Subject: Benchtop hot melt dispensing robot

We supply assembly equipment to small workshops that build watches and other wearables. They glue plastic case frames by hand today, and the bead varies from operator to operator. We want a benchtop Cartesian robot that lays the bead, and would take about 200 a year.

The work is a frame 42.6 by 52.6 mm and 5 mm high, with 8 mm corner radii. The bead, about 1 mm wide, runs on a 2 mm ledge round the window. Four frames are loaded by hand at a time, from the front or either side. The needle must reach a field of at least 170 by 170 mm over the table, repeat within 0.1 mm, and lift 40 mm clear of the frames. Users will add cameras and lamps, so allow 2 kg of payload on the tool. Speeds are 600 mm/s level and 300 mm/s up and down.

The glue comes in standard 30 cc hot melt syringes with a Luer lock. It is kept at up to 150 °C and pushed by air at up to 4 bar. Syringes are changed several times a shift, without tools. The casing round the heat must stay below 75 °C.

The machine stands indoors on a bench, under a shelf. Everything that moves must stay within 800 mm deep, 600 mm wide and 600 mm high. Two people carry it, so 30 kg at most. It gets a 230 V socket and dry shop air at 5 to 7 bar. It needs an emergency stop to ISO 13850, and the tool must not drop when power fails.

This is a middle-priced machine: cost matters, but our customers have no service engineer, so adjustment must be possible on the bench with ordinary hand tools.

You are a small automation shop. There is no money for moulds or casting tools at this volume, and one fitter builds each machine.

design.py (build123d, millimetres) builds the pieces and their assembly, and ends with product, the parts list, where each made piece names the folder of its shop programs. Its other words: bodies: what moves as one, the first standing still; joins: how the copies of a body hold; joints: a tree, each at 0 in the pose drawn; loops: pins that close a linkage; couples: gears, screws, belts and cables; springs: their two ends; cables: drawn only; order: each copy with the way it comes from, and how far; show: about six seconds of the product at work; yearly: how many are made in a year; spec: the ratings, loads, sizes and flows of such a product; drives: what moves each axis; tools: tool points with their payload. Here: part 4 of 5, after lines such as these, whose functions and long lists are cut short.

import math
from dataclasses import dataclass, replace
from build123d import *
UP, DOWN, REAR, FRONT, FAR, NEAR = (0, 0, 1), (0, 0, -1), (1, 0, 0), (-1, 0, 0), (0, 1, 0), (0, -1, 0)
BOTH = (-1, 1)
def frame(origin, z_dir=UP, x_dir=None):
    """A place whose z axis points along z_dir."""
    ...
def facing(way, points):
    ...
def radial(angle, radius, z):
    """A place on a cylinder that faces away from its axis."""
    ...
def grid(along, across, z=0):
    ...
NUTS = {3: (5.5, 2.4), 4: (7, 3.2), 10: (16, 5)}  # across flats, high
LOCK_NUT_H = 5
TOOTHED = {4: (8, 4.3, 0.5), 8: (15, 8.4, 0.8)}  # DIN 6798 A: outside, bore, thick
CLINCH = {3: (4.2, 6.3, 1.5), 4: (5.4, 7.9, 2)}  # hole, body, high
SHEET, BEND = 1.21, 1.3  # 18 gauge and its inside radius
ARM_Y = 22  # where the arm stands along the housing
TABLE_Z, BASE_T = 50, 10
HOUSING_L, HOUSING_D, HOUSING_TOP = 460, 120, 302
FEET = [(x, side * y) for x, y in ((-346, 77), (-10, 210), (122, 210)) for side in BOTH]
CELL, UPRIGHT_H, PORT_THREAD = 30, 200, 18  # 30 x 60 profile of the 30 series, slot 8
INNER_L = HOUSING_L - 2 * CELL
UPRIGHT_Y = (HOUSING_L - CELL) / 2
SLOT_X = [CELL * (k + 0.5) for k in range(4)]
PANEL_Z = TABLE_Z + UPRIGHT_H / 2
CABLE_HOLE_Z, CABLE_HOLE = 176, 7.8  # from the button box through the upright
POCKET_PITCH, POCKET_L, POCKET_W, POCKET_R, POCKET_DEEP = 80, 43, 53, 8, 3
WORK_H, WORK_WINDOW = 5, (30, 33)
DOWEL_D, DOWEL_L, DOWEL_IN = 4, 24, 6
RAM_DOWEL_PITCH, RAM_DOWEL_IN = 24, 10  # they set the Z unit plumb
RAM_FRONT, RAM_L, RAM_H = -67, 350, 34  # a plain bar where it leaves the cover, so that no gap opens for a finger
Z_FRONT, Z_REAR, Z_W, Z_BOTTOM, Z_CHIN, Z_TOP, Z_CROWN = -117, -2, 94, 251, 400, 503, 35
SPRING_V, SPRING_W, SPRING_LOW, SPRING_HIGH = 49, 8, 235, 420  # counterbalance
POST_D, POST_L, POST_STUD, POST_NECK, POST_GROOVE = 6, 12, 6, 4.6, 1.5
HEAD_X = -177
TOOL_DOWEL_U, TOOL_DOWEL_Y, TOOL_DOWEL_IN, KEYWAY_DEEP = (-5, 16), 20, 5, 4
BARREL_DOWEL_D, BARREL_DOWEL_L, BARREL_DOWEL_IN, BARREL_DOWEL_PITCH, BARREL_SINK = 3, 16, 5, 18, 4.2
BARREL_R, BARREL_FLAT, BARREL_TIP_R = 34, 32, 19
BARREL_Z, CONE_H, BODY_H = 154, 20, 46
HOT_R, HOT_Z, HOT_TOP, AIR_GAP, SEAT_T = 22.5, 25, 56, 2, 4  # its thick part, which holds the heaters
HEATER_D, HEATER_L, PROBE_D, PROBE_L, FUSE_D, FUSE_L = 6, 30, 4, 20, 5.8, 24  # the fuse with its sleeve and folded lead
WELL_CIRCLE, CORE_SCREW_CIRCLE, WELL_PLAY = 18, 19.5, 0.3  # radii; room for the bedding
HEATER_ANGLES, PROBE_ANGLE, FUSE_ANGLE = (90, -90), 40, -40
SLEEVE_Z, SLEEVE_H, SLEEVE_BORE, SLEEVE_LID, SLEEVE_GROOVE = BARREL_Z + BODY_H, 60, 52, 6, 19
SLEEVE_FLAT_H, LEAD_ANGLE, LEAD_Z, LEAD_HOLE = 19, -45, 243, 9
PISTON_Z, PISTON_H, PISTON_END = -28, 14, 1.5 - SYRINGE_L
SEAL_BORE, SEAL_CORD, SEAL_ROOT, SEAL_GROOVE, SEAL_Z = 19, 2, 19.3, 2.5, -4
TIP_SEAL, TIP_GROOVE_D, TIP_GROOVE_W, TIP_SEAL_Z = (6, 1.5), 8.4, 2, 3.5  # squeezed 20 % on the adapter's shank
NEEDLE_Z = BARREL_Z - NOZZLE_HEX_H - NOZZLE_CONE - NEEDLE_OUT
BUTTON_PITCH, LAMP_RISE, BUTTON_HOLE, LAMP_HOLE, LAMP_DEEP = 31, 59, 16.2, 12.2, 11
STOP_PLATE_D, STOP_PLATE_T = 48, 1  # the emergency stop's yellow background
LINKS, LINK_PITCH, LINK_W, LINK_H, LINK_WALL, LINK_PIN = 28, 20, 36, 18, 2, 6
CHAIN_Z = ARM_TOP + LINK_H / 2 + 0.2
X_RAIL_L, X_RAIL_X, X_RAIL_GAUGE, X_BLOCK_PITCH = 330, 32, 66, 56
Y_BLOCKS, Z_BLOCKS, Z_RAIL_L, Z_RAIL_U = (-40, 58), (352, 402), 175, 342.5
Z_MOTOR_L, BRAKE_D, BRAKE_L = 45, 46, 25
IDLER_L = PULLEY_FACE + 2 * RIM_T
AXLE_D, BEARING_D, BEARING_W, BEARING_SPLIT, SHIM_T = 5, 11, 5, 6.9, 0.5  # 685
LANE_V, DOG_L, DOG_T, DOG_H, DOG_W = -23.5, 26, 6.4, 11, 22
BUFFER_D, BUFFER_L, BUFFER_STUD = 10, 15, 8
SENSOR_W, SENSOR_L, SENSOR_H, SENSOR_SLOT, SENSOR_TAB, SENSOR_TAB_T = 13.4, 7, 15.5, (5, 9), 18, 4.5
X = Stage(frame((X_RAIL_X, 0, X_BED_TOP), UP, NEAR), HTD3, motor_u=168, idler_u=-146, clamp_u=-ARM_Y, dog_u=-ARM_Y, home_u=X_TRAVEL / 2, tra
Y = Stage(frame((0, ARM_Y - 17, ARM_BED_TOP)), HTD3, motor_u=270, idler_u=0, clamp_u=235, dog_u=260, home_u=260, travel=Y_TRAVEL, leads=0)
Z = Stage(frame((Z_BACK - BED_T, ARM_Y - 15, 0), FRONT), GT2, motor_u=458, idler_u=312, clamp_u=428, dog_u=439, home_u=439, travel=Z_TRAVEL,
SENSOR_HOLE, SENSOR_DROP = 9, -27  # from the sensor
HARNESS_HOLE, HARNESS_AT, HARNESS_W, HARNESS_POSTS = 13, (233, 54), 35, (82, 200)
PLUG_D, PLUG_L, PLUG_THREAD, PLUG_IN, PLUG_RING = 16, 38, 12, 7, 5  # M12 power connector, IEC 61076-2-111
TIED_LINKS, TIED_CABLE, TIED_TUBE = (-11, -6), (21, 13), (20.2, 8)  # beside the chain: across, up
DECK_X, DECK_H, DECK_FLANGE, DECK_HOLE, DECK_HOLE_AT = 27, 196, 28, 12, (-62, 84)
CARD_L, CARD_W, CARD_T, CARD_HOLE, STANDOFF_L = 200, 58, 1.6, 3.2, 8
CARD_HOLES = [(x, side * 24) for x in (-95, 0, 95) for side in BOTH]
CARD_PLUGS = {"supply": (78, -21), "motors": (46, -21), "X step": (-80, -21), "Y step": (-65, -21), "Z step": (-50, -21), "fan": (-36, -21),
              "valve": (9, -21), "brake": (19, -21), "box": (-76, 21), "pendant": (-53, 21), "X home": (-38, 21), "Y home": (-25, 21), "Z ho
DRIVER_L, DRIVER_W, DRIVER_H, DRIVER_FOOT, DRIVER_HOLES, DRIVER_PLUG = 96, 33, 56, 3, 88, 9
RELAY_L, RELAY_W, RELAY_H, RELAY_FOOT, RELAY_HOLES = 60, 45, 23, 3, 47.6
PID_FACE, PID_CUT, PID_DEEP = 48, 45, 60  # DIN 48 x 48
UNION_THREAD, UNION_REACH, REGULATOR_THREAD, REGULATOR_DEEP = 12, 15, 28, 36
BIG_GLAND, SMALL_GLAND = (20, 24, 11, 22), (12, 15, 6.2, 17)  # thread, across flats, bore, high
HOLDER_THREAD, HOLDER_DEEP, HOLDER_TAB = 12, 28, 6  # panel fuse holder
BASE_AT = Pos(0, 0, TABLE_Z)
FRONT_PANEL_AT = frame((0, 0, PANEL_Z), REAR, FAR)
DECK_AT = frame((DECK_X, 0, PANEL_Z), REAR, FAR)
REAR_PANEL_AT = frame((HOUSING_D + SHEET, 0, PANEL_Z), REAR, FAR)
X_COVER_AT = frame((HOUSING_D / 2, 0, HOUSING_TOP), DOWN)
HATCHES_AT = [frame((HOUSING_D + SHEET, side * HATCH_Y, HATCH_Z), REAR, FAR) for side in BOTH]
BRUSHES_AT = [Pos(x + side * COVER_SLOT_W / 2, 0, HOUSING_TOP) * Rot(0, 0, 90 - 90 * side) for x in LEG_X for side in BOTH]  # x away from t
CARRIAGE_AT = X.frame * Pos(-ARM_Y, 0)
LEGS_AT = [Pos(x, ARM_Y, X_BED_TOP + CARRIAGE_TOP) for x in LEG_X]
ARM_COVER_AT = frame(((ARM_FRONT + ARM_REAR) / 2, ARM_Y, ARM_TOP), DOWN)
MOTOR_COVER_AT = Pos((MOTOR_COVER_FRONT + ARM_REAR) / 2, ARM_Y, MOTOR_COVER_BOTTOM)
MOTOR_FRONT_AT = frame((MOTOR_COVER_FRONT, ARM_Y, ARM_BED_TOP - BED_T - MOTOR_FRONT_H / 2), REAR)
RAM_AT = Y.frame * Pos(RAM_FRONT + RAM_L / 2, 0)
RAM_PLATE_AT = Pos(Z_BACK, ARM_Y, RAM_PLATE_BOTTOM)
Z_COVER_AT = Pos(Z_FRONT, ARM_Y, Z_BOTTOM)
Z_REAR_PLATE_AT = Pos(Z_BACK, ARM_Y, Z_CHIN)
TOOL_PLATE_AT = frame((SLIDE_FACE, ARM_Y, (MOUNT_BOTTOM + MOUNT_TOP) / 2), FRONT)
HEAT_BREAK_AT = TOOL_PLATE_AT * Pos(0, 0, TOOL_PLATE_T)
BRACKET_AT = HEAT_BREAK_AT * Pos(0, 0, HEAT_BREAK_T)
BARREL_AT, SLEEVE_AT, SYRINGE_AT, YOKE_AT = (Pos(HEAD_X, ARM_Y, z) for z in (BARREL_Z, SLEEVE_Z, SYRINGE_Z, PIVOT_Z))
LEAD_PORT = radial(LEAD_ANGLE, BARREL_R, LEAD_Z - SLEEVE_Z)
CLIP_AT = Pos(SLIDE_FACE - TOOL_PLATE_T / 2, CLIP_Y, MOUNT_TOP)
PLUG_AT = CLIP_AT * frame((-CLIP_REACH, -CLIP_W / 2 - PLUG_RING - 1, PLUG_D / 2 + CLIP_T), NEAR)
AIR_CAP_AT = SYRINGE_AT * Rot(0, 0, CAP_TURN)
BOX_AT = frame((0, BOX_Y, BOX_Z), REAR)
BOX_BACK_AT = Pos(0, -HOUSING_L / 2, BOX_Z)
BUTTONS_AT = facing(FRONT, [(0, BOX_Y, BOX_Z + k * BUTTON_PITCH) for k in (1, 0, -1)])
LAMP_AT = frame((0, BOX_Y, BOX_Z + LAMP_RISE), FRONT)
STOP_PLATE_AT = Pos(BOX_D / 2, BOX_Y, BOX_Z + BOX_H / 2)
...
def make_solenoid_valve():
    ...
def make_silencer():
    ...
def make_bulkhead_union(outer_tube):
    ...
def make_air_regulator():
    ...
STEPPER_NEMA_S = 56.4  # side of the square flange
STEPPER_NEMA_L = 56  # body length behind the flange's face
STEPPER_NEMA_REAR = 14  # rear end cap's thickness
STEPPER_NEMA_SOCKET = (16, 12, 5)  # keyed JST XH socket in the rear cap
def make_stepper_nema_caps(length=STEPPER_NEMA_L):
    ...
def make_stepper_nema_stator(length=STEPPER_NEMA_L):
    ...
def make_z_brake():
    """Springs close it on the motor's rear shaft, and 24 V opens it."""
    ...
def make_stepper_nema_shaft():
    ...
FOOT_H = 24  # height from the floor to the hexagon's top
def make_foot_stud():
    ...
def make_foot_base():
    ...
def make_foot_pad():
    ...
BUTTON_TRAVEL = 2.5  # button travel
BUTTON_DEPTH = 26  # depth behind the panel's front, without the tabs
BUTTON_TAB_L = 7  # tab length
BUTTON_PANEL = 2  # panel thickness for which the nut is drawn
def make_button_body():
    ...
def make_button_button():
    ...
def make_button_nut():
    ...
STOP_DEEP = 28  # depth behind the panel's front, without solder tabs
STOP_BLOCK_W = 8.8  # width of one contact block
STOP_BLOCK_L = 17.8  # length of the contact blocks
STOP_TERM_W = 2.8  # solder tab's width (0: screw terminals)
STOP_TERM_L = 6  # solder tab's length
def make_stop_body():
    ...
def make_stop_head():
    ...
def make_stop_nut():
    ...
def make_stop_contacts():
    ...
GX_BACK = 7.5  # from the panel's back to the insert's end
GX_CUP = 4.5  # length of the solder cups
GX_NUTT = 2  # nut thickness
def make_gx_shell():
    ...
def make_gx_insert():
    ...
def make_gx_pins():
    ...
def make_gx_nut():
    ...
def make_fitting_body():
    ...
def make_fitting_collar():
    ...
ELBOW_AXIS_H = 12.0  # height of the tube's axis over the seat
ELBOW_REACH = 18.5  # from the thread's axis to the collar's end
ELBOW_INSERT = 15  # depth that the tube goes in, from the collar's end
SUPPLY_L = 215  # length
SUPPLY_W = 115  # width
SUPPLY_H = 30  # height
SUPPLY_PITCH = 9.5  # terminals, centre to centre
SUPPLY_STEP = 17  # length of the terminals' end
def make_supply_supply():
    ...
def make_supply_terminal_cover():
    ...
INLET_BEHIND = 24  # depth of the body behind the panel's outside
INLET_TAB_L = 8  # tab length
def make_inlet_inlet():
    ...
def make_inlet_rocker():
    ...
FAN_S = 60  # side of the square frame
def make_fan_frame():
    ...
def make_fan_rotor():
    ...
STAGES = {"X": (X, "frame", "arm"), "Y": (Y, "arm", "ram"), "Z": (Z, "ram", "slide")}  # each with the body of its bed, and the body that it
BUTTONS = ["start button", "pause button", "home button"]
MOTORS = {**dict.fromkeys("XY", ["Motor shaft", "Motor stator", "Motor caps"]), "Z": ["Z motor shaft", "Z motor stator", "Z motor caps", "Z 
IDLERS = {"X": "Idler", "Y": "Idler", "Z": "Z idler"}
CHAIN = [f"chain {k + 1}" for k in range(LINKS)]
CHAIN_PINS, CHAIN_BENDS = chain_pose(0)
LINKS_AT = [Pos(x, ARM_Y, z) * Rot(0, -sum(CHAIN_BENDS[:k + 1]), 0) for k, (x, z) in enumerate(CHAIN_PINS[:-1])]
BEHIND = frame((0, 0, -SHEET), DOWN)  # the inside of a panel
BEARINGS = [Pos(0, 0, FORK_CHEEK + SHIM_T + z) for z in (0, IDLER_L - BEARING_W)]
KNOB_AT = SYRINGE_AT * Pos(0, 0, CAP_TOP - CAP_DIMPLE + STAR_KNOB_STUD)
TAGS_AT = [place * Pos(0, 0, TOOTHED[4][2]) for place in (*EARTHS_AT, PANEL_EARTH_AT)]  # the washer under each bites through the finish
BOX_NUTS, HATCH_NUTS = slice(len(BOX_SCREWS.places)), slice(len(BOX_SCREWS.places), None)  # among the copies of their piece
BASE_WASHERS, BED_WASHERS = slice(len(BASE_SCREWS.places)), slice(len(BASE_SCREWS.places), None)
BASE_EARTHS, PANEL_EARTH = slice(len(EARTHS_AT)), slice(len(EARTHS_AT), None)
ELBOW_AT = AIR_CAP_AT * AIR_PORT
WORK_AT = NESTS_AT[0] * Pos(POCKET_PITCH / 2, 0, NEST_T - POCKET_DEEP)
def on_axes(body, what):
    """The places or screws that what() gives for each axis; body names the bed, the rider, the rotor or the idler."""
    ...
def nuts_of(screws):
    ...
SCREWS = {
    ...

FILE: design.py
    "Cover screw": {"frame": X_COVER_SCREWS, "arm": ARM_COVER_SCREWS},
    "Corner rest screw": {"frame": CORNER_REST_SCREWS.at(*CORNER_RESTS_AT)},
    "Middle rest screw": {"frame": MIDDLE_REST_SCREWS.at(*MIDDLE_RESTS_AT)},
    "Supply screw": {"frame": SUPPLY_SCREWS.at(SUPPLY_AT)},
    "Carrier screw": {"frame": CARRIER_SCREWS.at(SUPPLY_AT)},
    "Hatch screw": {"frame": HATCH_SCREWS.at(*HATCHES_AT)},
    "Driver screw": {"frame": DRIVER_SCREWS.at(*DRIVERS_AT)},
    "Card screw": {"frame": CARD_SCREWS.at(CARD_AT)},
    "Relay screw": {"frame": RELAY_SCREWS.at(RELAY_AT)},
    "Earth screw": {"frame": EARTH_SCREW.at(*EARTHS_AT)},
    "Panel earth screw": {"frame": EARTH_STUD.at(PANEL_EARTH_AT)},
    "Inlet screw": {"frame": INLET_FIXING.at(INLET_AT)},
    "Fan screw": {"frame": FAN_SCREWS.at(FAN_AT)},
    "Valve screw": {"frame": VALVE_SCREWS.at(VALVE_AT)},
    "Rail screw": {"frame": rail_screws(X_RAIL_L).at(*X_RAILS).at(X.frame), "ram": rail_screws(Z_RAIL_L).at(Z.frame * Pos(Z_RAIL_U, 0))},
    "Ram rail screw": {"ram": rail_screws(RAM_L).at(RAM_AT * FLIP)},
    "Block screw": {"arm": BLOCK_SCREWS.at(*X_BLOCKS).at(CARRIAGE_AT), "slide": BLOCK_SCREWS.at(*[Z.frame * Pos(u, 0) for u in Z_BLOCKS])},
    "Arm block screw": {"arm": BLOCK_SCREWS.at(*[Y.frame * Pos(u, 0) * FLIP for u in Y_BLOCKS])},
    "Motor screw": on_axes("bed", lambda s: MOTOR_SCREWS.at(s.motor)),
    "Pulley set screw": on_axes("rotor", lambda s: PULLEY_SCREWS.at(s.pulley)),
    "Fork screw": on_axes("bed", lambda s: FORK_SCREWS.at(s.fork)),
    "Anchor screw": on_axes("bed", lambda s: ANCHOR_SCREWS.at(s.fork)),
    "Jack screw": on_axes("bed", lambda s: JACK_SCREW.at(s.fork)),
    "Sensor screw": on_axes("bed", lambda s: SENSOR_SCREWS.at(s.sensor)),
    "End stop screw": on_axes("bed", lambda s: END_SCREWS.at(*s.ends)),
    "Belt clamp screw": on_axes("rider", lambda s: clamp_screws(s.belt).at(s.clamp)),
    "Dog screw": on_axes("rider", lambda s: DOG_SCREWS.at(s.dog)),
    "Leg screw": {"arm": LEG_SCREWS},
    "Motor front screw": {"arm": MOTOR_FRONT_SCREWS},
    "Motor cover screw": {"arm": MOTOR_COVER_SCREWS},
    "Chain foot screw": {"arm": CHAIN_FOOT_SCREWS.at(CHAIN_FOOT_AT)},
    "Chain head screw": {"ram": CHAIN_HEAD_SCREWS.at(CHAIN_HEAD_AT)},
    "Ram screw": {"ram": RAM_SCREWS},
    "Z plate screw": {"ram": Z_PLATE_SCREWS},
    "Z rear screw": {"ram": Z_REAR_SCREWS},
    "Z cover screw": {"ram": Z_COVER_SCREWS},
    "Tool plate screw": {"slide": TOOL_SCREWS},
    "Clip screw": {"slide": CLIP_SCREW.at(CLIP_AT)},
    "Bracket screw": {"slide": BRACKET_SCREWS.at(BRACKET_AT)},
    "Barrel screw": {"slide": BARREL_SCREWS.at(BRACKET_AT)},
    "Sleeve set screw": {"slide": SLEEVE_SCREWS.at(SLEEVE_AT)},
    "Core screw": {"slide": CORE_SCREWS.at(BARREL_AT)},
    "Shroud screw": {"slide": SHROUD_SCREWS.at(BARREL_AT)},
}

PLACES = {
    "Base plate": {"frame": [BASE_AT]},
    **dict.fromkeys(["Foot stud", "Foot base", "Foot pad"], {"frame": [Pos(x, y, FOOT_H) for x, y in FEET]}),
    "Foot lock nut": {"frame": facing(DOWN, [(x, y, TABLE_Z - BASE_T) for x, y in FEET])},
    "Cable upright": {"frame": [Pos(CELL, -UPRIGHT_Y, TABLE_Z)]},
    "Upright": {"frame": [Pos(k * CELL, side * UPRIGHT_Y, TABLE_Z) for k, side in ((3, -1), (1, 1), (3, 1))]},
    "Slot nut": {"frame": [p * Pos(0, 0, -SHEET) for screws in (FRONT_PANEL_SCREWS, DECK_SCREWS, REAR_PANEL_SCREWS, BOX_BACK_SCREWS) for p in screws.places]},
    "X bed": {"frame": [X.frame]},
    "Bonding washer": {"frame": [place * Pos(0, 0, -TOOTHED[8][2]) for place in BASE_SCREWS.places + BED_SCREWS.places]},
    "Front panel": {"frame": [FRONT_PANEL_AT]},
    "Rear panel": {"frame": [REAR_PANEL_AT]},
    "X cover": {"frame": [X_COVER_AT]},
    "Belt hatch": {"frame": HATCHES_AT},
    "Slot brush": {"frame": BRUSHES_AT},
    "Corner rest": {"frame": CORNER_RESTS_AT},
    "Middle rest": {"frame": MIDDLE_RESTS_AT},
    "Nest plate": {"frame": NESTS_AT},
    "Watch frame": {"frame": [WORK_AT]},
    "Button box": {"frame": [BOX_AT]},
    "Button box back": {"frame": [BOX_BACK_AT]},
    "Button body": {"frame": BUTTONS_AT},
    "Button nut": {"frame": [place * Pos(0, 0, BUTTON_PANEL - SHEET) for place in BUTTONS_AT]},
    "Button": {body: [place] for body, place in zip(BUTTONS, BUTTONS_AT)},
    **dict.fromkeys(["Lamp bezel", "Lamp lens"], {"frame": [LAMP_AT]}),
    "Lamp nut": {"frame": [LAMP_AT * BEHIND]},
    **dict.fromkeys(["Emergency stop body", "Emergency stop nut", "Emergency stop contacts"], {"frame": [STOP_AT]}),
    "Emergency stop head": {"emergency stop": [STOP_AT]},
    "Emergency stop plate": {"frame": [STOP_PLATE_AT]},
    "Electronics plate": {"frame": [DECK_AT]},
    **dict.fromkeys(["Supply carrier", "Power supply", "Terminal cover"], {"frame": [SUPPLY_AT]}),
    "Stepper driver": {"frame": DRIVERS_AT},
    "Motion card": {"frame": [CARD_AT]},
    "Card standoff": {"frame": [CARD_AT * Pos(x, y, -STANDOFF_L) for x, y in CARD_HOLES]},
    "Solid state relay": {"frame": [RELAY_AT]},
    "Toothed lock washer": {"frame": [*EARTHS_AT, PANEL_EARTH_AT]},
    "Earth tag": {"frame": TAGS_AT},
    "Grommet": {"frame": [DECK_AT * Pos(*DECK_HOLE_AT)]},
    "Cable bush": {"frame": [frame((SLOT_X[1], SHEET - INNER_L / 2, CABLE_HOLE_Z), FAR)]},
    **dict.fromkeys(["Mains inlet", "Mains rocker", "Inlet boot"], {"frame": [INLET_AT]}),
    "Heater fuse holder": {"frame": [HEATER_FUSE_AT]},
    "Fuse holder nut": {"frame": [HEATER_FUSE_AT * BEHIND]},
    **dict.fromkeys(["Fan frame", "Fan rotor"], {"frame": [FAN_AT * BEHIND]}),
    **dict.fromkeys(["Temperature controller", "Controller clip"], {"frame": [PID_AT]}),
    **dict.fromkeys(["Pendant socket", "Socket insert", "Socket pins"], {"frame": [SOCKET_AT * Pos(0, 0, -SHEET)]}),
    "Socket nut": {"frame": [SOCKET_AT * Pos(0, 0, -GX_NUTT)]},
    **dict.fromkeys(["Air regulator", "Regulator nut"], {"frame": [REGULATOR_AT]}),
    "Solenoid valve": {"frame": [VALVE_AT]},
    **dict.fromkeys(["Valve fitting", "Fitting collar"], {"frame": [VALVE_AT * port for port in VALVE_PORTS[:2]]}),
    "Silencer": {"frame": [VALVE_AT * VALVE_PORTS[2]]},
    "Air inlet union": {"frame": [AIR_IN_AT]},
    "Air outlet union": {"frame": [AIR_OUT_AT]},
    "Union nut": {"frame": [AIR_IN_AT * BEHIND, AIR_OUT_AT * BEHIND]},
    "Harness gland": {"frame": [HARNESS_GLAND_AT], "arm": [ARM_GLAND_AT]},
    "Harness gland nut": {"frame": [HARNESS_GLAND_AT * BEHIND], "arm": [ARM_GLAND_AT * BEHIND]},
    "Head cable gland": {"frame": [HEAD_GLAND_AT]},
    "Head gland nut": {"frame": [HEAD_GLAND_AT * BEHIND]},
    "Nut M3": {"frame": nuts_of(INLET_FIXING.at(INLET_AT)) + nuts_of(VALVE_SCREWS.at(VALVE_AT))},
    "Earth nut": {"frame": nuts_of(EARTH_STUD.at(PANEL_EARTH_AT))},
    "Fan nut": {"frame": nuts_of(FAN_SCREWS.at(FAN_AT))},
    "Clinch nut M3": {"frame": nuts_of(BOX_SCREWS) + nuts_of(HATCH_SCREWS.at(*HATCHES_AT)),
                      "arm": nuts_of(CHAIN_FOOT_SCREWS.at(CHAIN_FOOT_AT)), "ram": nuts_of(CHAIN_HEAD_SCREWS.at(CHAIN_HEAD_AT))},
    "Clinch nut M4": {"frame": nuts_of(DRIVER_SCREWS.at(*DRIVERS_AT)) + nuts_of(CARRIER_SCREWS.at(SUPPLY_AT)), "arm": nuts_of(MOTOR_COVER_SCREWS)},
    "X rail": {"frame": [X.frame * rail for rail in X_RAILS]},
    "X rail block": {"arm": [CARRIAGE_AT * place for place in X_BLOCKS]},
    "Y rail": {"ram": [RAM_AT * FLIP]},
    "Y rail block": {"arm": [Y.frame * Pos(u, 0) * FLIP for u in Y_BLOCKS]},
    "Z rail": {"ram": [Z.frame * Pos(Z_RAIL_U, 0)]},
    "Z rail block": {"slide": [Z.frame * Pos(u, 0) for u in Z_BLOCKS]},
    **dict.fromkeys(["Motor caps", "Motor stator"], {"frame": [X.frame * X.motor], "arm": [Y.frame * Y.motor]}),
    "Motor shaft": {"X rotor": [X.frame * X.motor], "Y rotor": [Y.frame * Y.motor]},
    **dict.fromkeys(["Z motor caps", "Z motor stator", "Z brake"], {"ram": [Z.frame * Z.motor]}),
    "Z motor shaft": {"Z rotor": [Z.frame * Z.motor]},
    "Pulley 3M": {"X rotor": [X.frame * X.pulley], "Y rotor": [Y.frame * Y.pulley]},
    "Pulley GT2": {"Z rotor": [Z.frame * Z.pulley]},
    **{f"{axis} belt": {bed: [stage.frame]} for axis, (stage, bed, _) in STAGES.items()},
    **dict.fromkeys(["Idler fork", "Idler axle"], on_axes("bed", lambda s: [s.fork])),
    "Idler": {"X idler": [X.frame * X.fork * BEARINGS[0]], "Y idler": [Y.frame * Y.fork * BEARINGS[0]]},
    "Z idler": {"Z idler": [Z.frame * Z.fork * BEARINGS[0]]},
    "Bearing inner ring": on_axes("bed", lambda s: [s.fork * place for place in BEARINGS]),
    "Bearing outer ring": on_axes("idler", lambda s: [s.fork * place for place in BEARINGS]),
    "Bearing spacer": on_axes("bed", lambda s: [s.fork * BEARINGS[0] * Pos(0, 0, BEARING_W)]),
    "Idler shim": on_axes("bed", lambda s: [s.fork * BEARINGS[0] * Pos(0, 0, z) for z in (-SHIM_T, IDLER_L)]),
    "Jack anchor": on_axes("bed", lambda s: [s.fork * ANCHOR_AT]),
    "Home sensor": on_axes("bed", lambda s: [s.sensor]),
    "End stop": on_axes("bed", lambda s: s.ends),
    "Buffer": on_axes("bed", lambda s: [end * BUFFER_SEAT for end in s.ends]),
    "Clamp backing": on_axes("rider", lambda s: [s.clamp]),
    "Belt clamp 3M": {"arm": [X.frame * X.clamp], "ram": [Y.frame * Y.clamp]},
    "Belt clamp GT2": {"slide": [Z.frame * Z.clamp]},
    **dict.fromkeys(["Stop dog", "Home flag"], on_axes("rider", lambda s: [s.dog])),
    "X carriage": {"arm": [CARRIAGE_AT]},
    "Carriage leg": {"arm": LEGS_AT},
    "Arm dowel": {"arm": [leg * Pos(0, 0, -DOWEL_IN) for leg in LEGS_AT]},
    "Arm bed": {"arm": [Y.frame]},
    "Harness post": {"arm": [Y.frame * Pos(u, HARNESS_AT[1]) for u in HARNESS_POSTS]},
    "Arm cover": {"arm": [ARM_COVER_AT]},
    "Motor cover": {"arm": [MOTOR_COVER_AT]},
    "Motor cover front": {"arm": [MOTOR_FRONT_AT]},
    "Chain foot": {"arm": [CHAIN_FOOT_AT]},
    "Chain link": {body: [place] for body, place in zip(CHAIN, LINKS_AT)},
    "Cable tie": {CHAIN[k]: [LINKS_AT[k] * Pos(LINK_PITCH / 2, 0)] for k in TIED_LINKS},
    "Chain head": {"ram": [CHAIN_HEAD_AT]},
    "Ram": {"ram": [RAM_AT]},
    "Ram plate": {"ram": [RAM_PLATE_AT]},
    "Ram dowel": {"ram": [dowel * Pos(0, 0, -RAM_DOWEL_IN) for dowel in RAM_DOWELS]},
    "Z plate": {"ram": [Z.frame]},
    "Z rear plate": {"ram": [Z_REAR_PLATE_AT]},
    "Z cover wrap": {"ram": [Z_COVER_AT]},
    "Z cover side": {"ram": [Z_COVER_AT * Pos(0, y) for y in (-Z_W / 2, Z_W / 2 - SHEET)]},
    "Spring post": {"ram": [Z.frame * SPRING_POSTS[0]], "slide": [Z.frame * SPRING_POSTS[1]]},
    "Balance spring": {"ram": [Z.frame * frame((SPRING_LOW + POST_D / 2, SPRING_V, SPRING_W), REAR)]},
    "Z slide": {"slide": [Z.frame]},
    "Tool plate": {"slide": [TOOL_PLATE_AT]},
    "Heat break": {"slide": [HEAT_BREAK_AT]},
    "Cable clip": {"slide": [CLIP_AT]},
    "Head plug": {"slide": [PLUG_AT]},
    "Head socket": {"slide": [PLUG_AT * OVER]},
    "Tool dowel": {"slide": [TOOL_PLATE_AT * dowel * Pos(0, 0, -TOOL_DOWEL_IN) for dowel in TOOL_DOWELS]},
    "Barrel dowel": {"slide": [BRACKET_AT * dowel * Pos(0, 0, -BARREL_DOWEL_IN) for dowel in BARREL_DOWELS]},
    "Bracket nut": {"slide": nuts_of(BRACKET_SCREWS.at(BRACKET_AT))},
    **dict.fromkeys(["Head bracket", "Barrel pad"], {"slide": [BRACKET_AT]}),
    **dict.fromkeys(["Barrel jacket", "Barrel seat", "Heater barrel", "Nozzle", "Nozzle shroud"], {"slide": [BARREL_AT]}),
    "Tip seal": {"slide": [BARREL_AT * Pos(0, 0, TIP_SEAL_Z)]},
    "Needle": {"slide": [Pos(HEAD_X, ARM_Y, NEEDLE_Z)]},
    "Cartridge heater": {"slide": [BARREL_AT * well(angle) * Pos(0, 0, -HEATER_L) for angle in HEATER_ANGLES]},
    "Temperature probe": {"slide": [BARREL_AT * well(PROBE_ANGLE) * Pos(0, 0, -PROBE_L)]},
    "Thermal fuse": {"slide": [BARREL_AT * well(FUSE_ANGLE) * Pos(0, 0, -FUSE_L)]},
    "Barrel sleeve": {"slide": [SLEEVE_AT]},
    "Head grommet": {"slide": [SLEEVE_AT * LEAD_PORT]},
    **dict.fromkeys(["Insulating collar", "Syringe", "Luer adapter"], {"slide": [SYRINGE_AT]}),
    "Syringe piston": {"piston": [SYRINGE_AT * Pos(0, 0, PISTON_Z)]},
    "Air cap": {"slide": [AIR_CAP_AT]},
    "Cap seal": {"slide": [SYRINGE_AT * Pos(0, 0, SEAL_Z)]},
    **dict.fromkeys(["Elbow stud", "Elbow body"], {"slide": [ELBOW_AT]}),
    "Elbow collar": {"release collar": [ELBOW_AT]},

    "Pivot screw": {"slide": PIVOTS},
    "Yoke": {"yoke": [YOKE_AT]},
    **dict.fromkeys(["Clamp knob", "Clamp knob stud"], {"clamp knob": [KNOB_AT]}),
    **{name: {body: screws.places for body, screws in bodies.items()} for name, bodies in SCREWS.items()},
}


def copies_of(piece, body=None):
    """Name and place of each copy of a piece, or of those on one body."""
    every = [(on, place) for on, places in PLACES[piece].items() for place in places]
    return {f"{piece}-{k}": place for k, (on, place) in enumerate(every, 1) if body in (None, on)}


def one(piece, body=None):
    return next(iter(copies_of(piece, body)))


def placed(piece, shape):
    return [place * shape for place in copies_of(piece).values()]


def screw_size(piece):
    screws = next(iter(SCREWS[piece].values()))
    return screws.standard, screws.m, screws.length


def screw_name(standard, m, length):
    return f"{standard} M{m}x{length}"


def screwed(piece):
    return placed(piece, make_screw(*screw_size(piece)))


def spot(place, x=0, y=0, z=0):
    return [round(value, 3) for value in (place * Pos(x, y, z)).position]


def heading(place, way=UP):
    return [round(value, 6) for value in (place * Pos(*way)).position - place.position]


# ================================================================ cables and air tubes
def laid(body, radius, *corners):
    """Straight runs from corner to corner, joined by bends of one radius."""
    corners = [Vector(*corner) for corner in corners]
    ways = [(b - a).normalized() for a, b in zip(corners, corners[1:])]
    points = [(body, corners[0], ways[0])]
    for corner, before, after in zip(corners[1:], ways, ways[1:]):
        reach = radius * max(math.tan(math.radians(before.get_angle(after)) / 2), 0.15)
        if (corner - before * reach - points[-1][1]).dot(before) > 0.2:
            points.append((body, corner - before * reach, before))
        points.append((body, corner + after * reach, after))
    return points + [(body, corners[-1], ways[-1])] * ((corners[-1] - points[-1][1]).dot(ways[-1]) > 0.2)


def cable(d, finish, *runs):
    return {"d": d, "finish": finish, "through": [[body, spot(Pos(*point)), heading(Pos(), Vector(*way).normalized())] for run in runs for body, point, way in run]}


def wire(d, colour, *corners, body="frame"):
    return cable(d, f"{colour} rubber", laid(body, 3.2 * d, *corners))


def pair(d, apart, *corners, body="frame", forks=False):
    """Two cores side by side; if they fork, both leave a cable's end at the first corner."""
    def shifted(side):
        return [Vector(*corner) + Vector(*apart) * (0 if forks and k == 0 else side / 2) for k, corner in enumerate(corners)]
    return [wire(d, colour, *shifted(side), body=body) for side, colour in zip(BOTH, ("black", "red"))]


def tube(*corners):
    return cable(AIR_TUBE, "clear", laid("frame", 4 * AIR_TUBE, *corners))


def out_to(point, **where):
    """A terminal, and the corner that its lead runs straight out to."""
    return [point, [where.get(axis, value) for axis, value in zip("xyz", point)]]


def in_from(point, **where):
    return out_to(point, **where)[::-1]


def plug(name, pin=0):
    return spot(CARD_AT * Pos(*CARD_PLUGS[name]), pin, 0, CARD_T)


def supply_screw(k):
    """Live, neutral, earth, three times 0 V, three times 24 V."""
    return spot(SUPPLY_AT, (SUPPLY_L - SUPPLY_STEP) / 2 + 3, 3 - SUPPLY_W / 2 + (k + 0.5) * SUPPLY_PITCH, SUPPLY_H - 11.7)


def driver_plug(axis, use):
    return spot(DRIVERS_AT["XYZ".index(axis)], 6, {"power": -31, "motor": -14, "step": 24}[use], DRIVER_H + DRIVER_PLUG)


def motor_outlet(stage, length=STEPPER_NEMA_L):
    return spot(stage.frame * stage.motor, 0, (STEPPER_NEMA_SOCKET[1] - STEPPER_NEMA_S) / 2, 0.6 * STEPPER_NEMA_REAR - length)


def sensor_lead(stage, below):
    """Up through the bed and into the sensor."""
    return [spot(stage.frame * stage.sensor, u, 0, w) for u, w in ((SENSOR_DROP, -below), (SENSOR_DROP, 2.5), (-SENSOR_TAB, 2.5))]


def relay_screw(k):
    return spot(RELAY_AT, *grid(44, 26, RELAY_H + 3)[k])


def controller_screw(across, up):
    return spot(PID_AT, across, up, -PID_DEEP)


def inlet_tab(across, up):
    return spot(INLET_AT, across, up, -INLET_BEHIND - INLET_TAB_L)


def in_glands(seat):
    """Where a cable lies in the two harness glands."""
    return spot(HARNESS_GLAND_AT, *seat, BIG_GLAND[3]), spot(ARM_GLAND_AT, -seat[1], -seat[0], BIG_GLAND[3])


def rear_loop(seat):
    """The slack that lets the arm travel."""
    return [("frame", (172 + seat[1], 18 + seat[0], 112), DOWN), ("arm", (212, 34 + seat[0], 48 + seat[1]), (3, 1, 0)), ("arm", (246 - seat[1], 50 + seat[0], 120), UP)]


def through_chain(across, last):
    """In the six links that never bend, a lead moves over to pass beside the brake."""
    seats = [last + (across - last) * min((LINKS - 1 - k) / 5, 1) for k in range(LINKS)]
    return [(link, spot(place, LINK_PITCH / 2, y), heading(place, REAR)) for link, place, y in zip(CHAIN, LINKS_AT, seats)]


def fuse_tab(side):
    return spot(HEATER_FUSE_AT, 3 * side, 0, -HOLDER_DEEP - HOLDER_TAB)


def tied(seat):
    return [(CHAIN[k], spot(LINKS_AT[k], LINK_PITCH / 2, *seat), heading(LINKS_AT[k], REAR)) for k in TIED_LINKS]


def in_sleeve(angle, radius, z):
    return spot(BARREL_AT * radial(angle, radius, z - BARREL_Z))


def well_leads(angle):
    """From the head cable's end round the core and down into a well."""
    r, start = WELL_CIRCLE, in_sleeve(LEAD_ANGLE, SLEEVE_BORE / 2, LEAD_Z)
    steps = max(round(abs(angle - LEAD_ANGLE) / 30), 1)
    round_core = [in_sleeve(LEAD_ANGLE + (angle - LEAD_ANGLE) * k / steps, r, LEAD_Z - 10 * k / steps) for k in range(steps + 1)]
    return pair(LEAD, spot(radial(angle, 2, 0)), start, *round_core, in_sleeve(angle, r, BARREL_Z + HOT_TOP), body="slide", forks=True)


LEAD, CORE, MAINS_CORE, SIGNAL, AIR_TUBE = 1.3, 2.4, 3, 2.5, 4  # 0.25 mm2; 1 mm2; 1 mm2 with double insulation; 3 x 0.14 mm2
MOTOR_CABLE, Z_CABLE, BOX_CABLE, STEP_CABLE, HEAD_CABLE = 5, 5, 5, 3, 6  # 4 x 0.5 mm2; 6 x 0.25 mm2; 8 x 0.14 mm2; 4 x 0.14 mm2; 2 x 0.75 + 3 x 0.25 mm2
SEATS = {"Y motor": (-2.6, 0), "Z motor": (2.6, 0), "Y home": (0, 3.7), "Z home": (0, -3.7)}
GLANDS = {name: in_glands(seat) for name, seat in SEATS.items()}
HEAD_CABLE_END, BOX_CABLE_END = spot(HEAD_GLAND_AT, z=-22), (SLOT_X[1], -HOUSING_L / 2 - 4, CABLE_HOLE_Z)
EARTHS = [spot(tag, 18, 0, 2.5) for tag in TAGS_AT]
ELBOW_MOUTH = ELBOW_AT * Pos(ELBOW_REACH, 0, ELBOW_AXIS_H)

# Leads to the rear panel are 200 longer than drawn, so that it can be laid down behind the housing; the Z leads are tied at both ends of the chain
# Leads are drawn through holes and glands with their crimped contacts bare, which then click into the plugs' housings.
CABLES = [
    # mains
    wire(MAINS_CORE, "brown", *out_to(inlet_tab(-4, 10.5), x=78), (78, 138, 105.5), (74, 176, 76), *in_from(supply_screw(0), y=176)),
    wire(MAINS_CORE, "blue", *out_to(inlet_tab(4, 17.5), x=78), (78, 142, 112.5), (78, 176, 85), *in_from(supply_screw(1), y=176)),
    wire(CORE, "green", *out_to(inlet_tab(0, -11.5), x=78), (78, 142, 83.5), *in_from(EARTHS[0], y=142)),
    wire(CORE, "green", *out_to(EARTHS[1], y=184), (62, 184, 95), *in_from(supply_screw(2), y=174)),
    wire(CORE, "green", *out_to(EARTHS[2], y=150), (100, 155, 102), *in_from(EARTHS[3], z=102)),
    wire(CORE, "green", *out_to(supply_screw(2), y=170), *in_from(supply_screw(4), y=170)),  # earths the 0 V rail
    # 24 V to the card, the temperature controller and the heater's relay
    wire(CORE, "red", *out_to(supply_screw(8), y=174), (47, 174, 190), (58, 152, 192), *in_from(plug("supply", 2), x=58)),
    wire(CORE, "black", *out_to(supply_screw(5), y=182), (56, 182, 196), (63, 152, 197), *in_from(plug("supply", -2), x=63)),
    wire(CORE, "red", *out_to(supply_screw(7), y=178), (47, 178, 222), (56, 154, 222), (56, 60, 222), *in_from(controller_screw(17, 7), x=52)),
    wire(CORE, "black", *out_to(supply_screw(4), y=186), (47, 186, 226), (56, 154, 226), (56, 60, 226), *in_from(controller_screw(17, 13), x=52)),
    wire(CORE, "red", *out_to(supply_screw(6), y=174), (67, 174, 128), (67, 42, 128), *in_from(fuse_tab(-1), x=67)),
    wire(CORE, "red", *out_to(fuse_tab(1), x=75), *in_from(relay_screw(3), z=100)),
    wire(SIGNAL, "grey", *out_to(controller_screw(-17, -17), x=46), (46, -84, 180), (64, -60, 184), (66, 4, 188), *in_from(plug("heat"), x=66)),
    wire(SIGNAL, "grey", *out_to(controller_screw(17, -17), x=50), (50, -66, 174), (62, -48, 174), (64, -10, 120), *in_from(relay_screw(1), z=98)),
    # the head cable's cores: heater, its return, probe
    wire(CORE, "red", *out_to(HEAD_CABLE_END, x=78), (92, 140, 170), (92, 90, 124), *in_from(relay_screw(2), z=105)),
    wire(CORE, "black", *out_to(HEAD_CABLE_END, x=62), (47, 191, 200), *in_from(supply_screw(3), y=191)),
    wire(SIGNAL, "white", *out_to(HEAD_CABLE_END, x=72), (72, 130, 218), (56, 100, 218), (56, 60, 218), (50, -60, 214), *in_from(controller_screw(-17, -1), x=50)),
    # card to drivers, fan, valve, pendant socket and X sensor
    *[wire(3.5, "red", *out_to(plug("motors", pin), x=62), (62, 42 + pin, z), (62, 0, z), (107, -30, z), (107, driver_plug(axis, "power")[1], z), *in_from(driver_plug(axis, "power"), x=107))
      for axis, pin, z in (("X", 7.9, 53), ("Y", 0, 57), ("Z", -7.9, 61))],
    *[wire(STEP_CABLE, "grey", *out_to(plug(f"{axis} step"), x=x), (104, -50, z), (104, driver_plug(axis, "step")[1], z), *in_from(driver_plug(axis, "step"), x=104))
      for axis, x, z in (("X", 70, 184), ("Y", 72, 178), ("Z", 74, 172))],
    *pair(LEAD, (0, 2.5, 0), *out_to(plug("fan"), x=108), *in_from(spot(FAN_AT, 18, FAN_S / 2, -SHEET - 2), z=140)),
    *pair(LEAD, (0, 2, 1.5), *out_to(plug("valve"), x=76), *in_from(spot(VALVE_AT, 48, 30, 1), x=76)),
    *pair(LEAD, (0, 1.5, 1.5), *out_to(driver_plug("Z", "motor"), x=102), (102, -68, 166), (70, 0, 170), *in_from(plug("brake"), x=70), forks=True),  # two cores of the Z cable
    wire(3.5, "grey", *out_to(plug("pendant"), x=62), *in_from(spot(SOCKET_AT, z=-SHEET - GX_BACK - GX_CUP + 2), x=92)),
    wire(SIGNAL, "grey", *out_to(plug("X home"), x=57), (57, -40, 246), (57, DECK_HOLE_AT[0], PANEL_Z + DECK_HOLE_AT[1]),
         (X_RAIL_X + LANE_V, DECK_HOLE_AT[0], PANEL_Z + DECK_HOLE_AT[1]), *sensor_lead(X, 28)),
    wire(MOTOR_CABLE, "black", *out_to(driver_plug("X", "motor"), x=113), *in_from(motor_outlet(X), x=113)),
    # button box: one cable through the upright, then a pair to each button, the lamp and both stop contacts
    wire(BOX_CABLE, "grey", *out_to(plug("box"), x=70), (70, -44, 204), (SLOT_X[1], -50, 182), (38, -84, CABLE_HOLE_Z), (SLOT_X[1], -120, CABLE_HOLE_Z), BOX_CABLE_END),
    *[core for place in BUTTONS_AT for core in pair(LEAD, (0, 0, 4), *out_to(BOX_CABLE_END, y=-242), *in_from(spot(place, 2, 0, -BUTTON_DEPTH - BUTTON_TAB_L), x=50), forks=True)],
    *pair(LEAD, (0, 3, 0), *out_to(BOX_CABLE_END, y=-242), (18, -242, 196), *in_from(spot(LAMP_AT, z=-LAMP_DEEP), x=18), forks=True),
    *[wire(LEAD, "yellow", *out_to(BOX_CABLE_END, y=-242), *in_from(spot(STOP_AT, *tab), z=186))
      for tab in grid(STOP_BLOCK_W, STOP_BLOCK_L - 1.6 * STOP_TERM_W, -STOP_DEEP - STOP_TERM_L)],
    # Y and Z: through the rear loop into the arm; those of Z go on through the chain
    cable(MOTOR_CABLE, "black rubber",
          laid("frame", 16, *out_to(driver_plug("Y", "motor"), x=114), (114, -100, 150), (110, -52, 150), (80, -24, 150), *in_from(GLANDS["Y motor"][0], x=80)), rear_loop(SEATS["Y motor"]),
          laid("arm", 16, *out_to(GLANDS["Y motor"][1], z=250), (238, -14, 250), *in_from(motor_outlet(Y), y=-14))),
    cable(SIGNAL, "grey rubber",
          laid("frame", 8, *out_to(plug("Y home"), x=86), *in_from(GLANDS["Y home"][0], x=94)), rear_loop(SEATS["Y home"]),
          laid("arm", 8, *out_to(GLANDS["Y home"][1], z=240), (232, 30, 262), *sensor_lead(Y, 30))),
    cable(Z_CABLE, "black rubber",
          laid("frame", 16, *out_to(driver_plug("Z", "motor"), x=112), (112, -66, 140), (72, -30, 140), *in_from(GLANDS["Z motor"][0], x=72)), rear_loop(SEATS["Z motor"]),
          laid("arm", 16, *out_to(GLANDS["Z motor"][1], z=238), (234, 57.5, 262), (234, 57.5, 353), (70, 57.5, 353), (36, ARM_Y + 5, 353), (2, ARM_Y + 5, 353), (2, ARM_Y + 5, CHAIN_Z), (20, ARM_Y + 5, CHAIN_Z)),
          through_chain(5, -11),
          laid("ram", 15, *out_to(spot(CHAIN_HEAD_AT, 0, -11), x=-20), (-12, -17, 486), *in_from(motor_outlet(Z, Z_MOTOR_L), y=-12))),
    *pair(LEAD, (0, 0, 2), *out_to(motor_outlet(Z, Z_MOTOR_L), y=0), *in_from(spot(Z.frame * Z.motor, 0, -BRAKE_D / 2, -Z_MOTOR_L - BRAKE_L / 2), y=0), body="ram", forks=True),
    cable(SIGNAL, "grey rubber",
          laid("frame", 8, *out_to(plug("Z home"), x=90), (96, 46, 146), *in_from(GLANDS["Z home"][0], x=100)), rear_loop(SEATS["Z home"]),
          laid("arm", 12, *out_to(GLANDS["Z home"][1], z=237), (244, 62, 247), (234, 62, 255), (234, 62, 353), (68, 62, 353), (34, ARM_Y + 10, 353), (2, ARM_Y + 10, 353), (2, ARM_Y + 10, CHAIN_Z), (20, ARM_Y + 10, CHAIN_Z)),
          through_chain(10, -6),
          laid("ram", 8, *out_to(spot(CHAIN_HEAD_AT, 0, -6), x=-13), (-13, 0, 460), (-13, 0, 430), *sensor_lead(Z, 40))),
    # silicone head cable and FEP air tube: a bight for X and Y behind the housing, tied along the chain, and a bight for Z beside the Z cover
    cable(HEAD_CABLE, "black rubber",
          [("frame", HEAD_CABLE_END, REAR), ("frame", spot(HEAD_GLAND_AT, z=24), REAR), ("frame", (215, 182, 185), REAR), ("frame", (275, 172, 290), (1, -1, 4)),
           *tied(TIED_CABLE), ("ram", (5, 76, 453), (-4, 1.5, -2)), ("ram", (-45, 86, 340), DOWN), ("slide", (-92, 106, 222), FRONT),
           ("slide", spot(PLUG_AT, z=-PLUG_L), NEAR)]),
    # the head's own lead, from its plug; heaters, probe and fuse are crimped to it in glass sleeves
    cable(HEAD_CABLE, "black rubber",
          [("slide", spot(PLUG_AT, z=PLUG_L), NEAR),
           ("slide", (-123, -24, 257), NEAR), ("slide", (-131, -42, 250), (-1, 0, -1)), ("slide", (-142, -24, 241), FAR),
           ("slide", in_sleeve(LEAD_ANGLE, BARREL_R, LEAD_Z), heading(radial(LEAD_ANGLE, 0, 0), DOWN)), ("slide", in_sleeve(LEAD_ANGLE, SLEEVE_BORE / 2, LEAD_Z), heading(radial(LEAD_ANGLE, 0, 0), DOWN))]),
    *[core for angle in (*HEATER_ANGLES, PROBE_ANGLE, FUSE_ANGLE) for core in well_leads(angle)],
    cable(AIR_TUBE, "clear",
          [("frame", spot(AIR_OUT_AT, z=2), REAR), ("frame", spot(AIR_OUT_AT, z=24), REAR), ("frame", (215, 156, 185), REAR), ("frame", (290, 160, 288), (1, -1, 4)),
           *tied(TIED_TUBE), ("ram", (5, 71, 466), (-4, 1, -1)), ("ram", (-48, 73, 392), FRONT), ("ram", (-92, 73, 430), FRONT), ("ram", (-112, 73, 415), (-1, 0, -2)),
           ("slide", spot(ELBOW_MOUTH), heading(ELBOW_MOUTH, FRONT)), ("slide", spot(ELBOW_MOUTH, -ELBOW_INSERT), heading(ELBOW_MOUTH, FRONT))]),
    # air in the housing: inlet, regulator, valve, outlet
    tube(*out_to(spot(AIR_IN_AT, z=-2), x=68), *in_from(spot(REGULATOR_AT, 0, -10, 14 - REGULATOR_DEEP), x=68)),
    tube(*out_to(spot(REGULATOR_AT, 0, 10, 14 - REGULATOR_DEEP), x=68), (68, 120, 170), (74, 62, 132), *in_from(spot(VALVE_AT * VALVE_PORTS[1], z=2), z=132)),
    tube(*out_to(spot(VALVE_AT * VALVE_PORTS[0], z=2), z=228), (88, 104, 228), *in_from(spot(AIR_OUT_AT, z=-2), x=88)),
]


# ================================================================ order of assembly
def put(pieces, way=UP, travel=60, body=None):
    """One step for all copies of one or several pieces, which come from way."""
    pieces = [pieces] if isinstance(pieces, str) else pieces
    return [{"put": [name for piece in pieces for name in copies_of(piece, body)], "from": list(way), "travel": travel}]


def insert(pieces, body=None, travel=None, way=UP, which=slice(None)):
    """Each copy goes in along its own axis; a screw travels its length."""
    steps = {}
    for piece in [pieces] if isinstance(pieces, str) else pieces:
        for name, place in list(copies_of(piece, body).items())[which]:
            out = heading(place, way)
            far = travel or (screw_size(piece)[2] + 1 if piece in SCREWS else 15)
            steps.setdefault(tuple(out), {"put": [], "from": out, "travel": far})["put"].append(name)
    return list(steps.values())


def singly(piece, **how):
    return [{"put": [name], **how} for name in copies_of(piece)]


def group(name, way, travel, *steps):
    """Built on the bench, and put in as one."""
    first, *rest = [step for several in steps for step in several]
    return [{"group": name, "steps": [{"put": first["put"]}, *rest]}, {"put": [f"@{name}"], "from": list(way), "travel": travel}]


def fit_motor(axis):
    stage, bed, _ = STAGES[axis]
    rotor = f"{axis} rotor"
    shaft, *case = MOTORS[axis]
    motor = [{"put": [*(one(piece, bed) for piece in case), one(shaft, rotor)]}]
    return [*group(f"{axis} motor", heading(stage.frame, DOWN), 45, motor, insert(["Pulley 3M", "Pulley GT2"], rotor, 30, DOWN), insert("Pulley set screw", rotor)),
            *insert("Motor screw", bed)]


def fit_belt(axis):
    stage, bed, _ = STAGES[axis]
    idler, up = f"{axis} idler", heading(stage.frame)
    bearings = [{"put": [inner, outer], "from": heading(stage.frame, way), "travel": 10}
                for inner, outer, way in zip(copies_of("Bearing inner ring", bed), copies_of("Bearing outer ring", idler), (DOWN, UP))]
    along = heading(stage.frame, REAR)
    tensioner = group(f"{axis} tensioner", up, 40, put("Idler fork", body=bed), group(idler, along, 30, put(IDLERS[axis], body=idler), bearings[:1], insert("Bearing spacer", bed, 20), bearings[1:]),
                      put("Idler shim", along, 20, bed), insert("Idler axle", bed, 30))
    return [*tensioner, *insert("Fork screw", bed), *insert("Jack anchor", bed), *insert("Anchor screw", bed),
            *singly(f"{axis} belt", in_place="threaded"), *insert("Jack screw", bed), *insert("Home sensor", bed, 30), *insert("Sensor screw", bed),
            *insert("End stop", bed, 30), *insert("End stop screw", bed), *insert("Buffer", bed, BUFFER_STUD + 1)]


def fit_dog(axis):
    stage, _, rider = STAGES[axis]
    side = heading(stage.frame, NEAR)
    return [*put("Stop dog", side, 20, rider), *put("Home flag", side, 20, rider), *insert("Dog screw", rider)]


def fit_clamp(axis):
    rider = STAGES[axis][2]
    return [*insert("Clamp backing", rider, 50), *insert(["Belt clamp 3M", "Belt clamp GT2"], rider, 50), *insert("Belt clamp screw", rider)]


ORDER = [
    {"put": [one("Base plate")]},
    *put("Cable upright"), *singly("Upright", **{"from": UP, "travel": 220}), *insert("Bonding washer", which=BASE_WASHERS), *insert("Base screw"),
    *insert("Foot lock nut"), *put(["Foot stud", "Foot base", "Foot pad"], DOWN, 30),
    *[{"put": [name], "from": UP, "travel": 210} for name in sorted(copies_of("Slot nut"), key=lambda name: copies_of("Slot nut")[name].position.Z)],
    *put("Front panel", FRONT), *insert("Front panel screw"),
    *group("electronics", UP, 210, put("Electronics plate"), insert("Clinch nut M4", "frame"), insert("Card standoff", way=DOWN), insert("Grommet")),
    *insert("Electronics plate screw"), *insert("Cable bush", travel=40), *insert("Stepper driver"), *insert("Driver screw"), *insert("Motion card"), *insert("Card screw"),
    *group("power supply", REAR, 100, put(["Power supply", "Terminal cover"]), put("Supply carrier", FRONT), insert("Supply screw")), *insert("Carrier screw"),
    *put("Solid state relay", REAR), *insert("Relay screw"), *insert("Toothed lock washer", which=BASE_EARTHS), *insert("Earth tag", which=BASE_EARTHS), *insert("Earth screw"),
    *group("X axis", UP, 80, put("X bed"), fit_motor("X"), insert("X rail"), insert("Rail screw", "frame"),
           [{"put": [name], "from": way, "travel": 200} for name, way in zip(copies_of("X rail block"), (FAR, NEAR) * 2)], fit_belt("X"),
           group("X carriage", UP, 40, put("X carriage"), insert("Arm dowel"), fit_dog("X")), insert("Block screw", "arm", 25), fit_clamp("X")),
    *insert("Bonding washer", which=BED_WASHERS), *insert("Bed screw"),
    *put("Carriage leg"), *group("X cover", UP, 80, put("X cover"), insert("Clinch nut M3", "frame", which=HATCH_NUTS), insert("Slot brush")),
    *insert("Cover screw", "frame"), *insert("Belt hatch"), *insert("Hatch screw"),
    *group("arm bed", UP, 100, put("Arm bed"), put("Y rail block"), insert("Arm block screw"), fit_motor("Y"), fit_belt("Y"),
           group("motor cover front", FRONT, 30, put("Motor cover front"), insert("Clinch nut M4", "arm")), insert("Motor front screw")),
    *insert("Leg screw"), *insert("Harness post"),
    *group("ram", FRONT, 380, put("Ram"), insert("Y rail"), insert("Ram rail screw"), insert("Ram dowel"), put("Ram plate", FRONT), insert("Ram screw")),
    *put("Stop dog", UP, 40, "ram"), *put("Home flag", UP, 40, "ram"), *insert("Dog screw", "ram"), *fit_clamp("Y"),
    # Later the arm cover lifts off with the ram run out.
    *group("arm cover", UP, 80, put("Arm cover"), insert("Clinch nut M3", "arm"), put("Chain foot"), insert("Chain foot screw")), *insert("Cover screw", "arm"),
    *put("Z plate", FRONT), *insert("Z plate screw"), *fit_motor("Z"),
    *insert("Z rail"), *insert("Rail screw", "ram"), *singly("Z rail block", **{"from": UP, "travel": 170}), *fit_belt("Z"), *insert("Spring post", "ram"),
    *group("Z rear plate", REAR, 80, put("Z rear plate"), insert("Clinch nut M3", "ram")), *insert("Z rear screw"),
    *group("Z slide", FRONT, 50, put("Z slide"), insert("Spring post", "slide"), fit_dog("Z"),
           group("tool plate", FRONT, 30, put("Tool plate"), insert("Tool dowel", travel=25), insert("Cable clip"), put("Head socket", NEAR, 45), insert("Clip screw")),
           insert("Tool plate screw", travel=20)),
    *insert("Block screw", "slide", 20), *fit_clamp("Z"), *put("Balance spring", UP, 10),
    *group("motor cover", DOWN, 90, put("Motor cover"), insert("Harness gland", "arm"), insert("Harness gland nut", "arm")), *insert("Motor cover screw"),
    *put("Chain head", REAR), *insert("Chain head screw"), *singly("Chain link", in_place="opened"), *singly("Cable tie", in_place="tied"),
    # The Z cover goes on with the slide run down; only the last of its way is listed
    *group("Z cover", (-0.8, 0, 0.6), 20, put("Z cover wrap"), *[[{"put": [name], "from": way, "travel": 20}] for name, way in zip(copies_of("Z cover side"), (NEAR, FAR))]),
    *insert("Z cover screw"),
    *insert("Heat break"),
    *group("head", FRONT, 30, put("Barrel jacket"), insert("Barrel dowel"), put("Barrel seat"),
           group("heater", UP, 70, put("Heater barrel"), put(["Cartridge heater", "Temperature probe", "Thermal fuse"], UP, 70)), insert("Core screw"),
           put("Barrel sleeve"), insert("Sleeve set screw"), insert("Head grommet"),
           group("nozzle", DOWN, 15, put("Nozzle"), put("Needle", DOWN, 10), put("Tip seal", UP, 15)),
           put("Nozzle shroud", DOWN, 30), insert("Shroud screw"),
           put("Barrel pad", REAR), put("Head bracket", REAR), insert("Barrel screw"), insert("Bracket nut", travel=6)),
    {"put": list(copies_of("Bracket screw")), "path": [[60, 0, 0], [0, -400, 0]]}, *insert("Head plug", travel=10),
    *put("Insulating collar"), *group("syringe", UP, 125, put(["Syringe", "Syringe piston"]), put("Luer adapter", DOWN, 10)),
    *group("air cap", UP, 30, put("Air cap"), put("Cap seal", DOWN, 10), insert(["Elbow stud", "Elbow body", "Elbow collar"])),
    *put("Yoke", UP, 90), *insert("Pivot screw"), *put(["Clamp knob", "Clamp knob stud"], UP, 25),
    *group("box back", NEAR, 30, put("Button box back"), insert("Clinch nut M3", "frame", which=BOX_NUTS)), *insert("Box back screw"),
    *group("button box", FRONT, 80, put("Button box"), insert(["Lamp bezel", "Lamp lens"], travel=20), insert("Lamp nut", travel=20),
           insert(["Button body", "Button"], travel=40), put("Button nut", REAR, 35),
           insert("Emergency stop plate"), insert(["Emergency stop body", "Emergency stop head"]), put("Emergency stop nut", DOWN, 10), put("Emergency stop contacts", REAR, 50)),
    *insert("Box screw"),
    *group("rear panel", REAR, 100, put("Rear panel"),
           insert(["Mains inlet", "Mains rocker"], travel=40), insert(["Fan frame", "Fan rotor"]), put("Solenoid valve", FRONT), insert(["Valve fitting", "Fitting collar", "Silencer"], travel=10),
           insert(["Inlet screw", "Valve screw", "Fan screw", "Panel earth screw"], travel=40), insert("Nut M3"),
           put("Inlet boot", FRONT), insert("Heater fuse holder", travel=40), insert("Fuse holder nut", travel=40),
           [{"put": [name], "path": [[-8, 0, 0], [0, place.position.Y - FAN_AT.position.Y, 0]]} for name, place in copies_of("Fan nut").items()],
           insert("Toothed lock washer", which=PANEL_EARTH), insert("Earth tag", which=PANEL_EARTH), insert("Earth nut"),
           insert("Temperature controller", travel=90), put("Controller clip", FRONT, 90), put(["Pendant socket", "Socket insert", "Socket pins", "Air regulator"], FRONT),
           insert(["Socket nut", "Regulator nut"], travel=40),
           insert(["Air inlet union", "Air outlet union", "Harness gland", "Head cable gland"], "frame", 20), insert(["Union nut", "Harness gland nut", "Head gland nut"], "frame", 20)),
    *insert("Rear panel screw"),
    *put(["Corner rest", "Middle rest"], UP, 20), *insert(["Corner rest screw", "Middle rest screw"], travel=25), *put("Nest plate", UP, 20), *put("Watch frame", UP, 20),
]


# ================================================================ at work
def work_cycle():
    """Start, lay a bead round the frame and round the farthest nest, and park. The chain rolls with the ram."""
    bead = NEEDLE_Z - WORK_AT.position.Z - WORK_H - 0.3
    path = []  # X, Y, Z, mm/s
    for nest, side in ((NESTS_AT[0], 1), (NESTS_AT[1], -1)):
        x, y = nest.position.Y - ARM_Y, HEAD_X - nest.position.X - side * POCKET_PITCH / 2
        corners = [(x + a * (WORK_WINDOW[1] / 2 + 1), y + b * (WORK_WINDOW[0] / 2 + 1)) for a, b in ((1, -1), (-1, -1), (-1, 1), (1, 1), (1, -1))]
        path += [(*corners[0], 15, 250), (*corners[0], bead, 150), *[(*corner, bead, 80) for corner in corners[1:]], (*corners[0], 15, 150)]
    steps, here = [{"move": {BUTTONS[0]: depth}, "seconds": 0.2} for depth in (BUTTON_TRAVEL, 0)], (0, 0, 0)
    for *there, speed in [*path, (0, 0, 0, 200)]:
        count = max(math.ceil(abs(there[1] - here[1]) / 4), 1)
        for k in range(1, count + 1):
            pose = {axis: a + (b - a) * k / count for axis, a, b in zip(STAGES, here, there)}
            pose.update({link: now - drawn for link, now, drawn in zip(CHAIN, chain_pose(pose["Y"])[1], CHAIN_BENDS)})
            steps.append({"move": {joint: round(value, 4) for joint, value in pose.items()}, "seconds": round(math.dist(here, there) / count / speed, 3), "steady": True})
        here = there
    return steps


if __name__ == "__main__":
    assembly = Compound(children=[
        *placed("Base plate", make_base_plate()),  # Base plate
        *placed("Foot stud", make_foot_stud()),  # Foot stud
        *placed("Foot base", make_foot_base()),  # Foot base
        *placed("Foot pad", make_foot_pad()),  # Foot pad
        *placed("Foot lock nut", make_nut(10, *NUTS[10])),  # Foot lock nut
        *placed("Cable upright", make_cable_upright()),  # Cable upright
        *placed("Upright", make_upright()),  # Upright
        *placed("Slot nut", make_slot_nut()),  # Slot nut
        *placed("X bed", make_x_bed()),  # X bed
        *placed("Bonding washer", make_ring(*TOOTHED[8])),  # Bonding washer
        *placed("Front panel", make_front_panel()),  # Front panel
        *placed("Rear panel", make_rear_panel()),  # Rear panel
        *placed("X cover", make_x_cover()),  # X cover
        *placed("Belt hatch", make_belt_hatch()),  # Belt hatch
        *placed("Slot brush", make_slot_brush()),  # Slot brush
        *placed("Corner rest", make_corner_rest()),  # Corner rest
        *placed("Middle rest", make_middle_rest()),  # Middle rest
        *placed("Nest plate", make_nest_plate()),  # Nest plate
        *placed("Watch frame", make_watch_frame()),  # Watch frame
        *placed("Button box", make_button_box()),  # Button box
        *placed("Button box back", make_button_box_back()),  # Button box back
        *placed("Button body", make_button_body()),  # Button body
        *placed("Button nut", make_button_nut()),  # Button nut
        *placed("Button", make_button_button()),  # Button
        *placed("Lamp bezel", make_lamp_bezel()),  # Lamp bezel
        *placed("Lamp lens", make_lamp_lens()),  # Lamp lens
        *placed("Lamp nut", make_nut(12, 15, 2.5)),  # Lamp nut
        *placed("Emergency stop body", make_stop_body()),  # Emergency stop body
        *placed("Emergency stop nut", make_stop_nut()),  # Emergency stop nut
        *placed("Emergency stop contacts", make_stop_contacts()),  # Emergency stop contacts
        *placed("Emergency stop head", make_stop_head()),  # Emergency stop head
        *placed("Emergency stop plate", make_ring(STOP_PLATE_D, BUTTON_HOLE, STOP_PLATE_T)),  # Emergency stop plate
        *placed("Electronics plate", make_electronics_plate()),  # Electronics plate
        *placed("Supply carrier", make_supply_carrier()),  # Supply carrier
        *placed("Power supply", make_supply_supply()),  # Power supply
        *placed("Terminal cover", make_supply_terminal_cover()),  # Terminal cover
        *placed("Stepper driver", make_stepper_driver()),  # Stepper driver
        *placed("Motion card", make_motion_card()),  # Motion card
        *placed("Card standoff", make_ring(CLINCH[3][0], 3, STANDOFF_L)),  # Card standoff
        *placed("Solid state relay", make_solid_state_relay()),  # Solid state relay
        *placed("Toothed lock washer", make_ring(*TOOTHED[4])),  # Toothed lock washer
        *placed("Earth tag", make_earth_tag()),  # Earth tag
        *placed("Grommet", make_grommet()),  # Grommet
        *placed("Cable bush", make_cable_bush()),  # Cable bush
        *placed("Mains inlet", make_inlet_inlet()),  # Mains inlet
        *placed("Mains rocker", make_inlet_rocker()),  # Mains rocker
        *placed("Inlet boot", make_inlet_boot()),  # Inlet boot
        *placed("Heater fuse holder", make_fuse_holder()),  # Heater fuse holder
        *placed("Fuse holder nut", make_nut(HOLDER_THREAD, 15, 3)),  # Fuse holder nut
        *placed("Fan frame", make_fan_frame()),  # Fan frame
        *placed("Fan rotor", make_fan_rotor()),  # Fan rotor
        *placed("Temperature controller", make_temperature_controller()),  # Temperature controller
        *placed("Controller clip", make_controller_clip()),  # Controller clip
        *placed("Pendant socket", make_gx_shell()),  # Pendant socket
        *placed("Socket insert", make_gx_insert()),  # Socket insert
        *placed("Socket pins", make_gx_pins()),  # Socket pins
        *placed("Socket nut", make_gx_nut()),  # Socket nut
        *placed("Air regulator", make_air_regulator()),  # Air regulator
        *placed("Regulator nut", make_nut(REGULATOR_THREAD, 33, 5)),  # Regulator nut
        *placed("Solenoid valve", make_solenoid_valve()),  # Solenoid valve
        *placed("Valve fitting", make_fitting_body()),  # Valve fitting
        *placed("Fitting collar", make_fitting_collar()),  # Fitting collar
        *placed("Silencer", make_silencer()),  # Silencer
        *placed("Air inlet union", make_bulkhead_union(6)),  # Air inlet union
        *placed("Air outlet union", make_bulkhead_union(4)),  # Air outlet union
        *placed("Union nut", make_nut(UNION_THREAD, 15, 3)),  # Union nut
        *placed("Harness gland", make_gland(*BIG_GLAND)),  # Harness gland

        *placed("Harness gland nut", make_nut(*BIG_GLAND[:2], 5)),  # Harness gland nut
        *placed("Head cable gland", make_gland(*SMALL_GLAND)),  # Head cable gland
        *placed("Head gland nut", make_nut(*SMALL_GLAND[:2], 5)),  # Head gland nut
        *placed("Nut M3", make_nut(3, *NUTS[3])),  # Nut M3
        *placed("Earth nut", make_nut(4, *NUTS[4])),  # Earth nut
        *placed("Fan nut", make_nut(4, NUTS[4][0], LOCK_NUT_H)),  # Fan nut
        *placed("Clinch nut M3", make_clinch_nut(3)),  # Clinch nut M3
        *placed("Clinch nut M4", make_clinch_nut(4)),  # Clinch nut M4
        *placed("X rail", make_rail(X_RAIL_L)),  # X rail
        *placed("X rail block", make_rail_block()),  # X rail block
        *placed("Y rail", make_rail(RAM_L)),  # Y rail
        *placed("Y rail block", make_rail_block()),  # Y rail block
        *placed("Z rail", make_rail(Z_RAIL_L)),  # Z rail
        *placed("Z rail block", make_rail_block()),  # Z rail block
        *placed("Motor caps", make_stepper_nema_caps()),  # Motor caps
        *placed("Motor stator", make_stepper_nema_stator()),  # Motor stator
        *placed("Motor shaft", make_stepper_nema_shaft()),  # Motor shaft
        *placed("Z motor caps", make_stepper_nema_caps(Z_MOTOR_L)),  # Z motor caps
        *placed("Z motor stator", make_stepper_nema_stator(Z_MOTOR_L)),  # Z motor stator
        *placed("Z motor shaft", make_stepper_nema_shaft()),  # Z motor shaft
        *placed("Z brake", make_z_brake()),  # Z brake
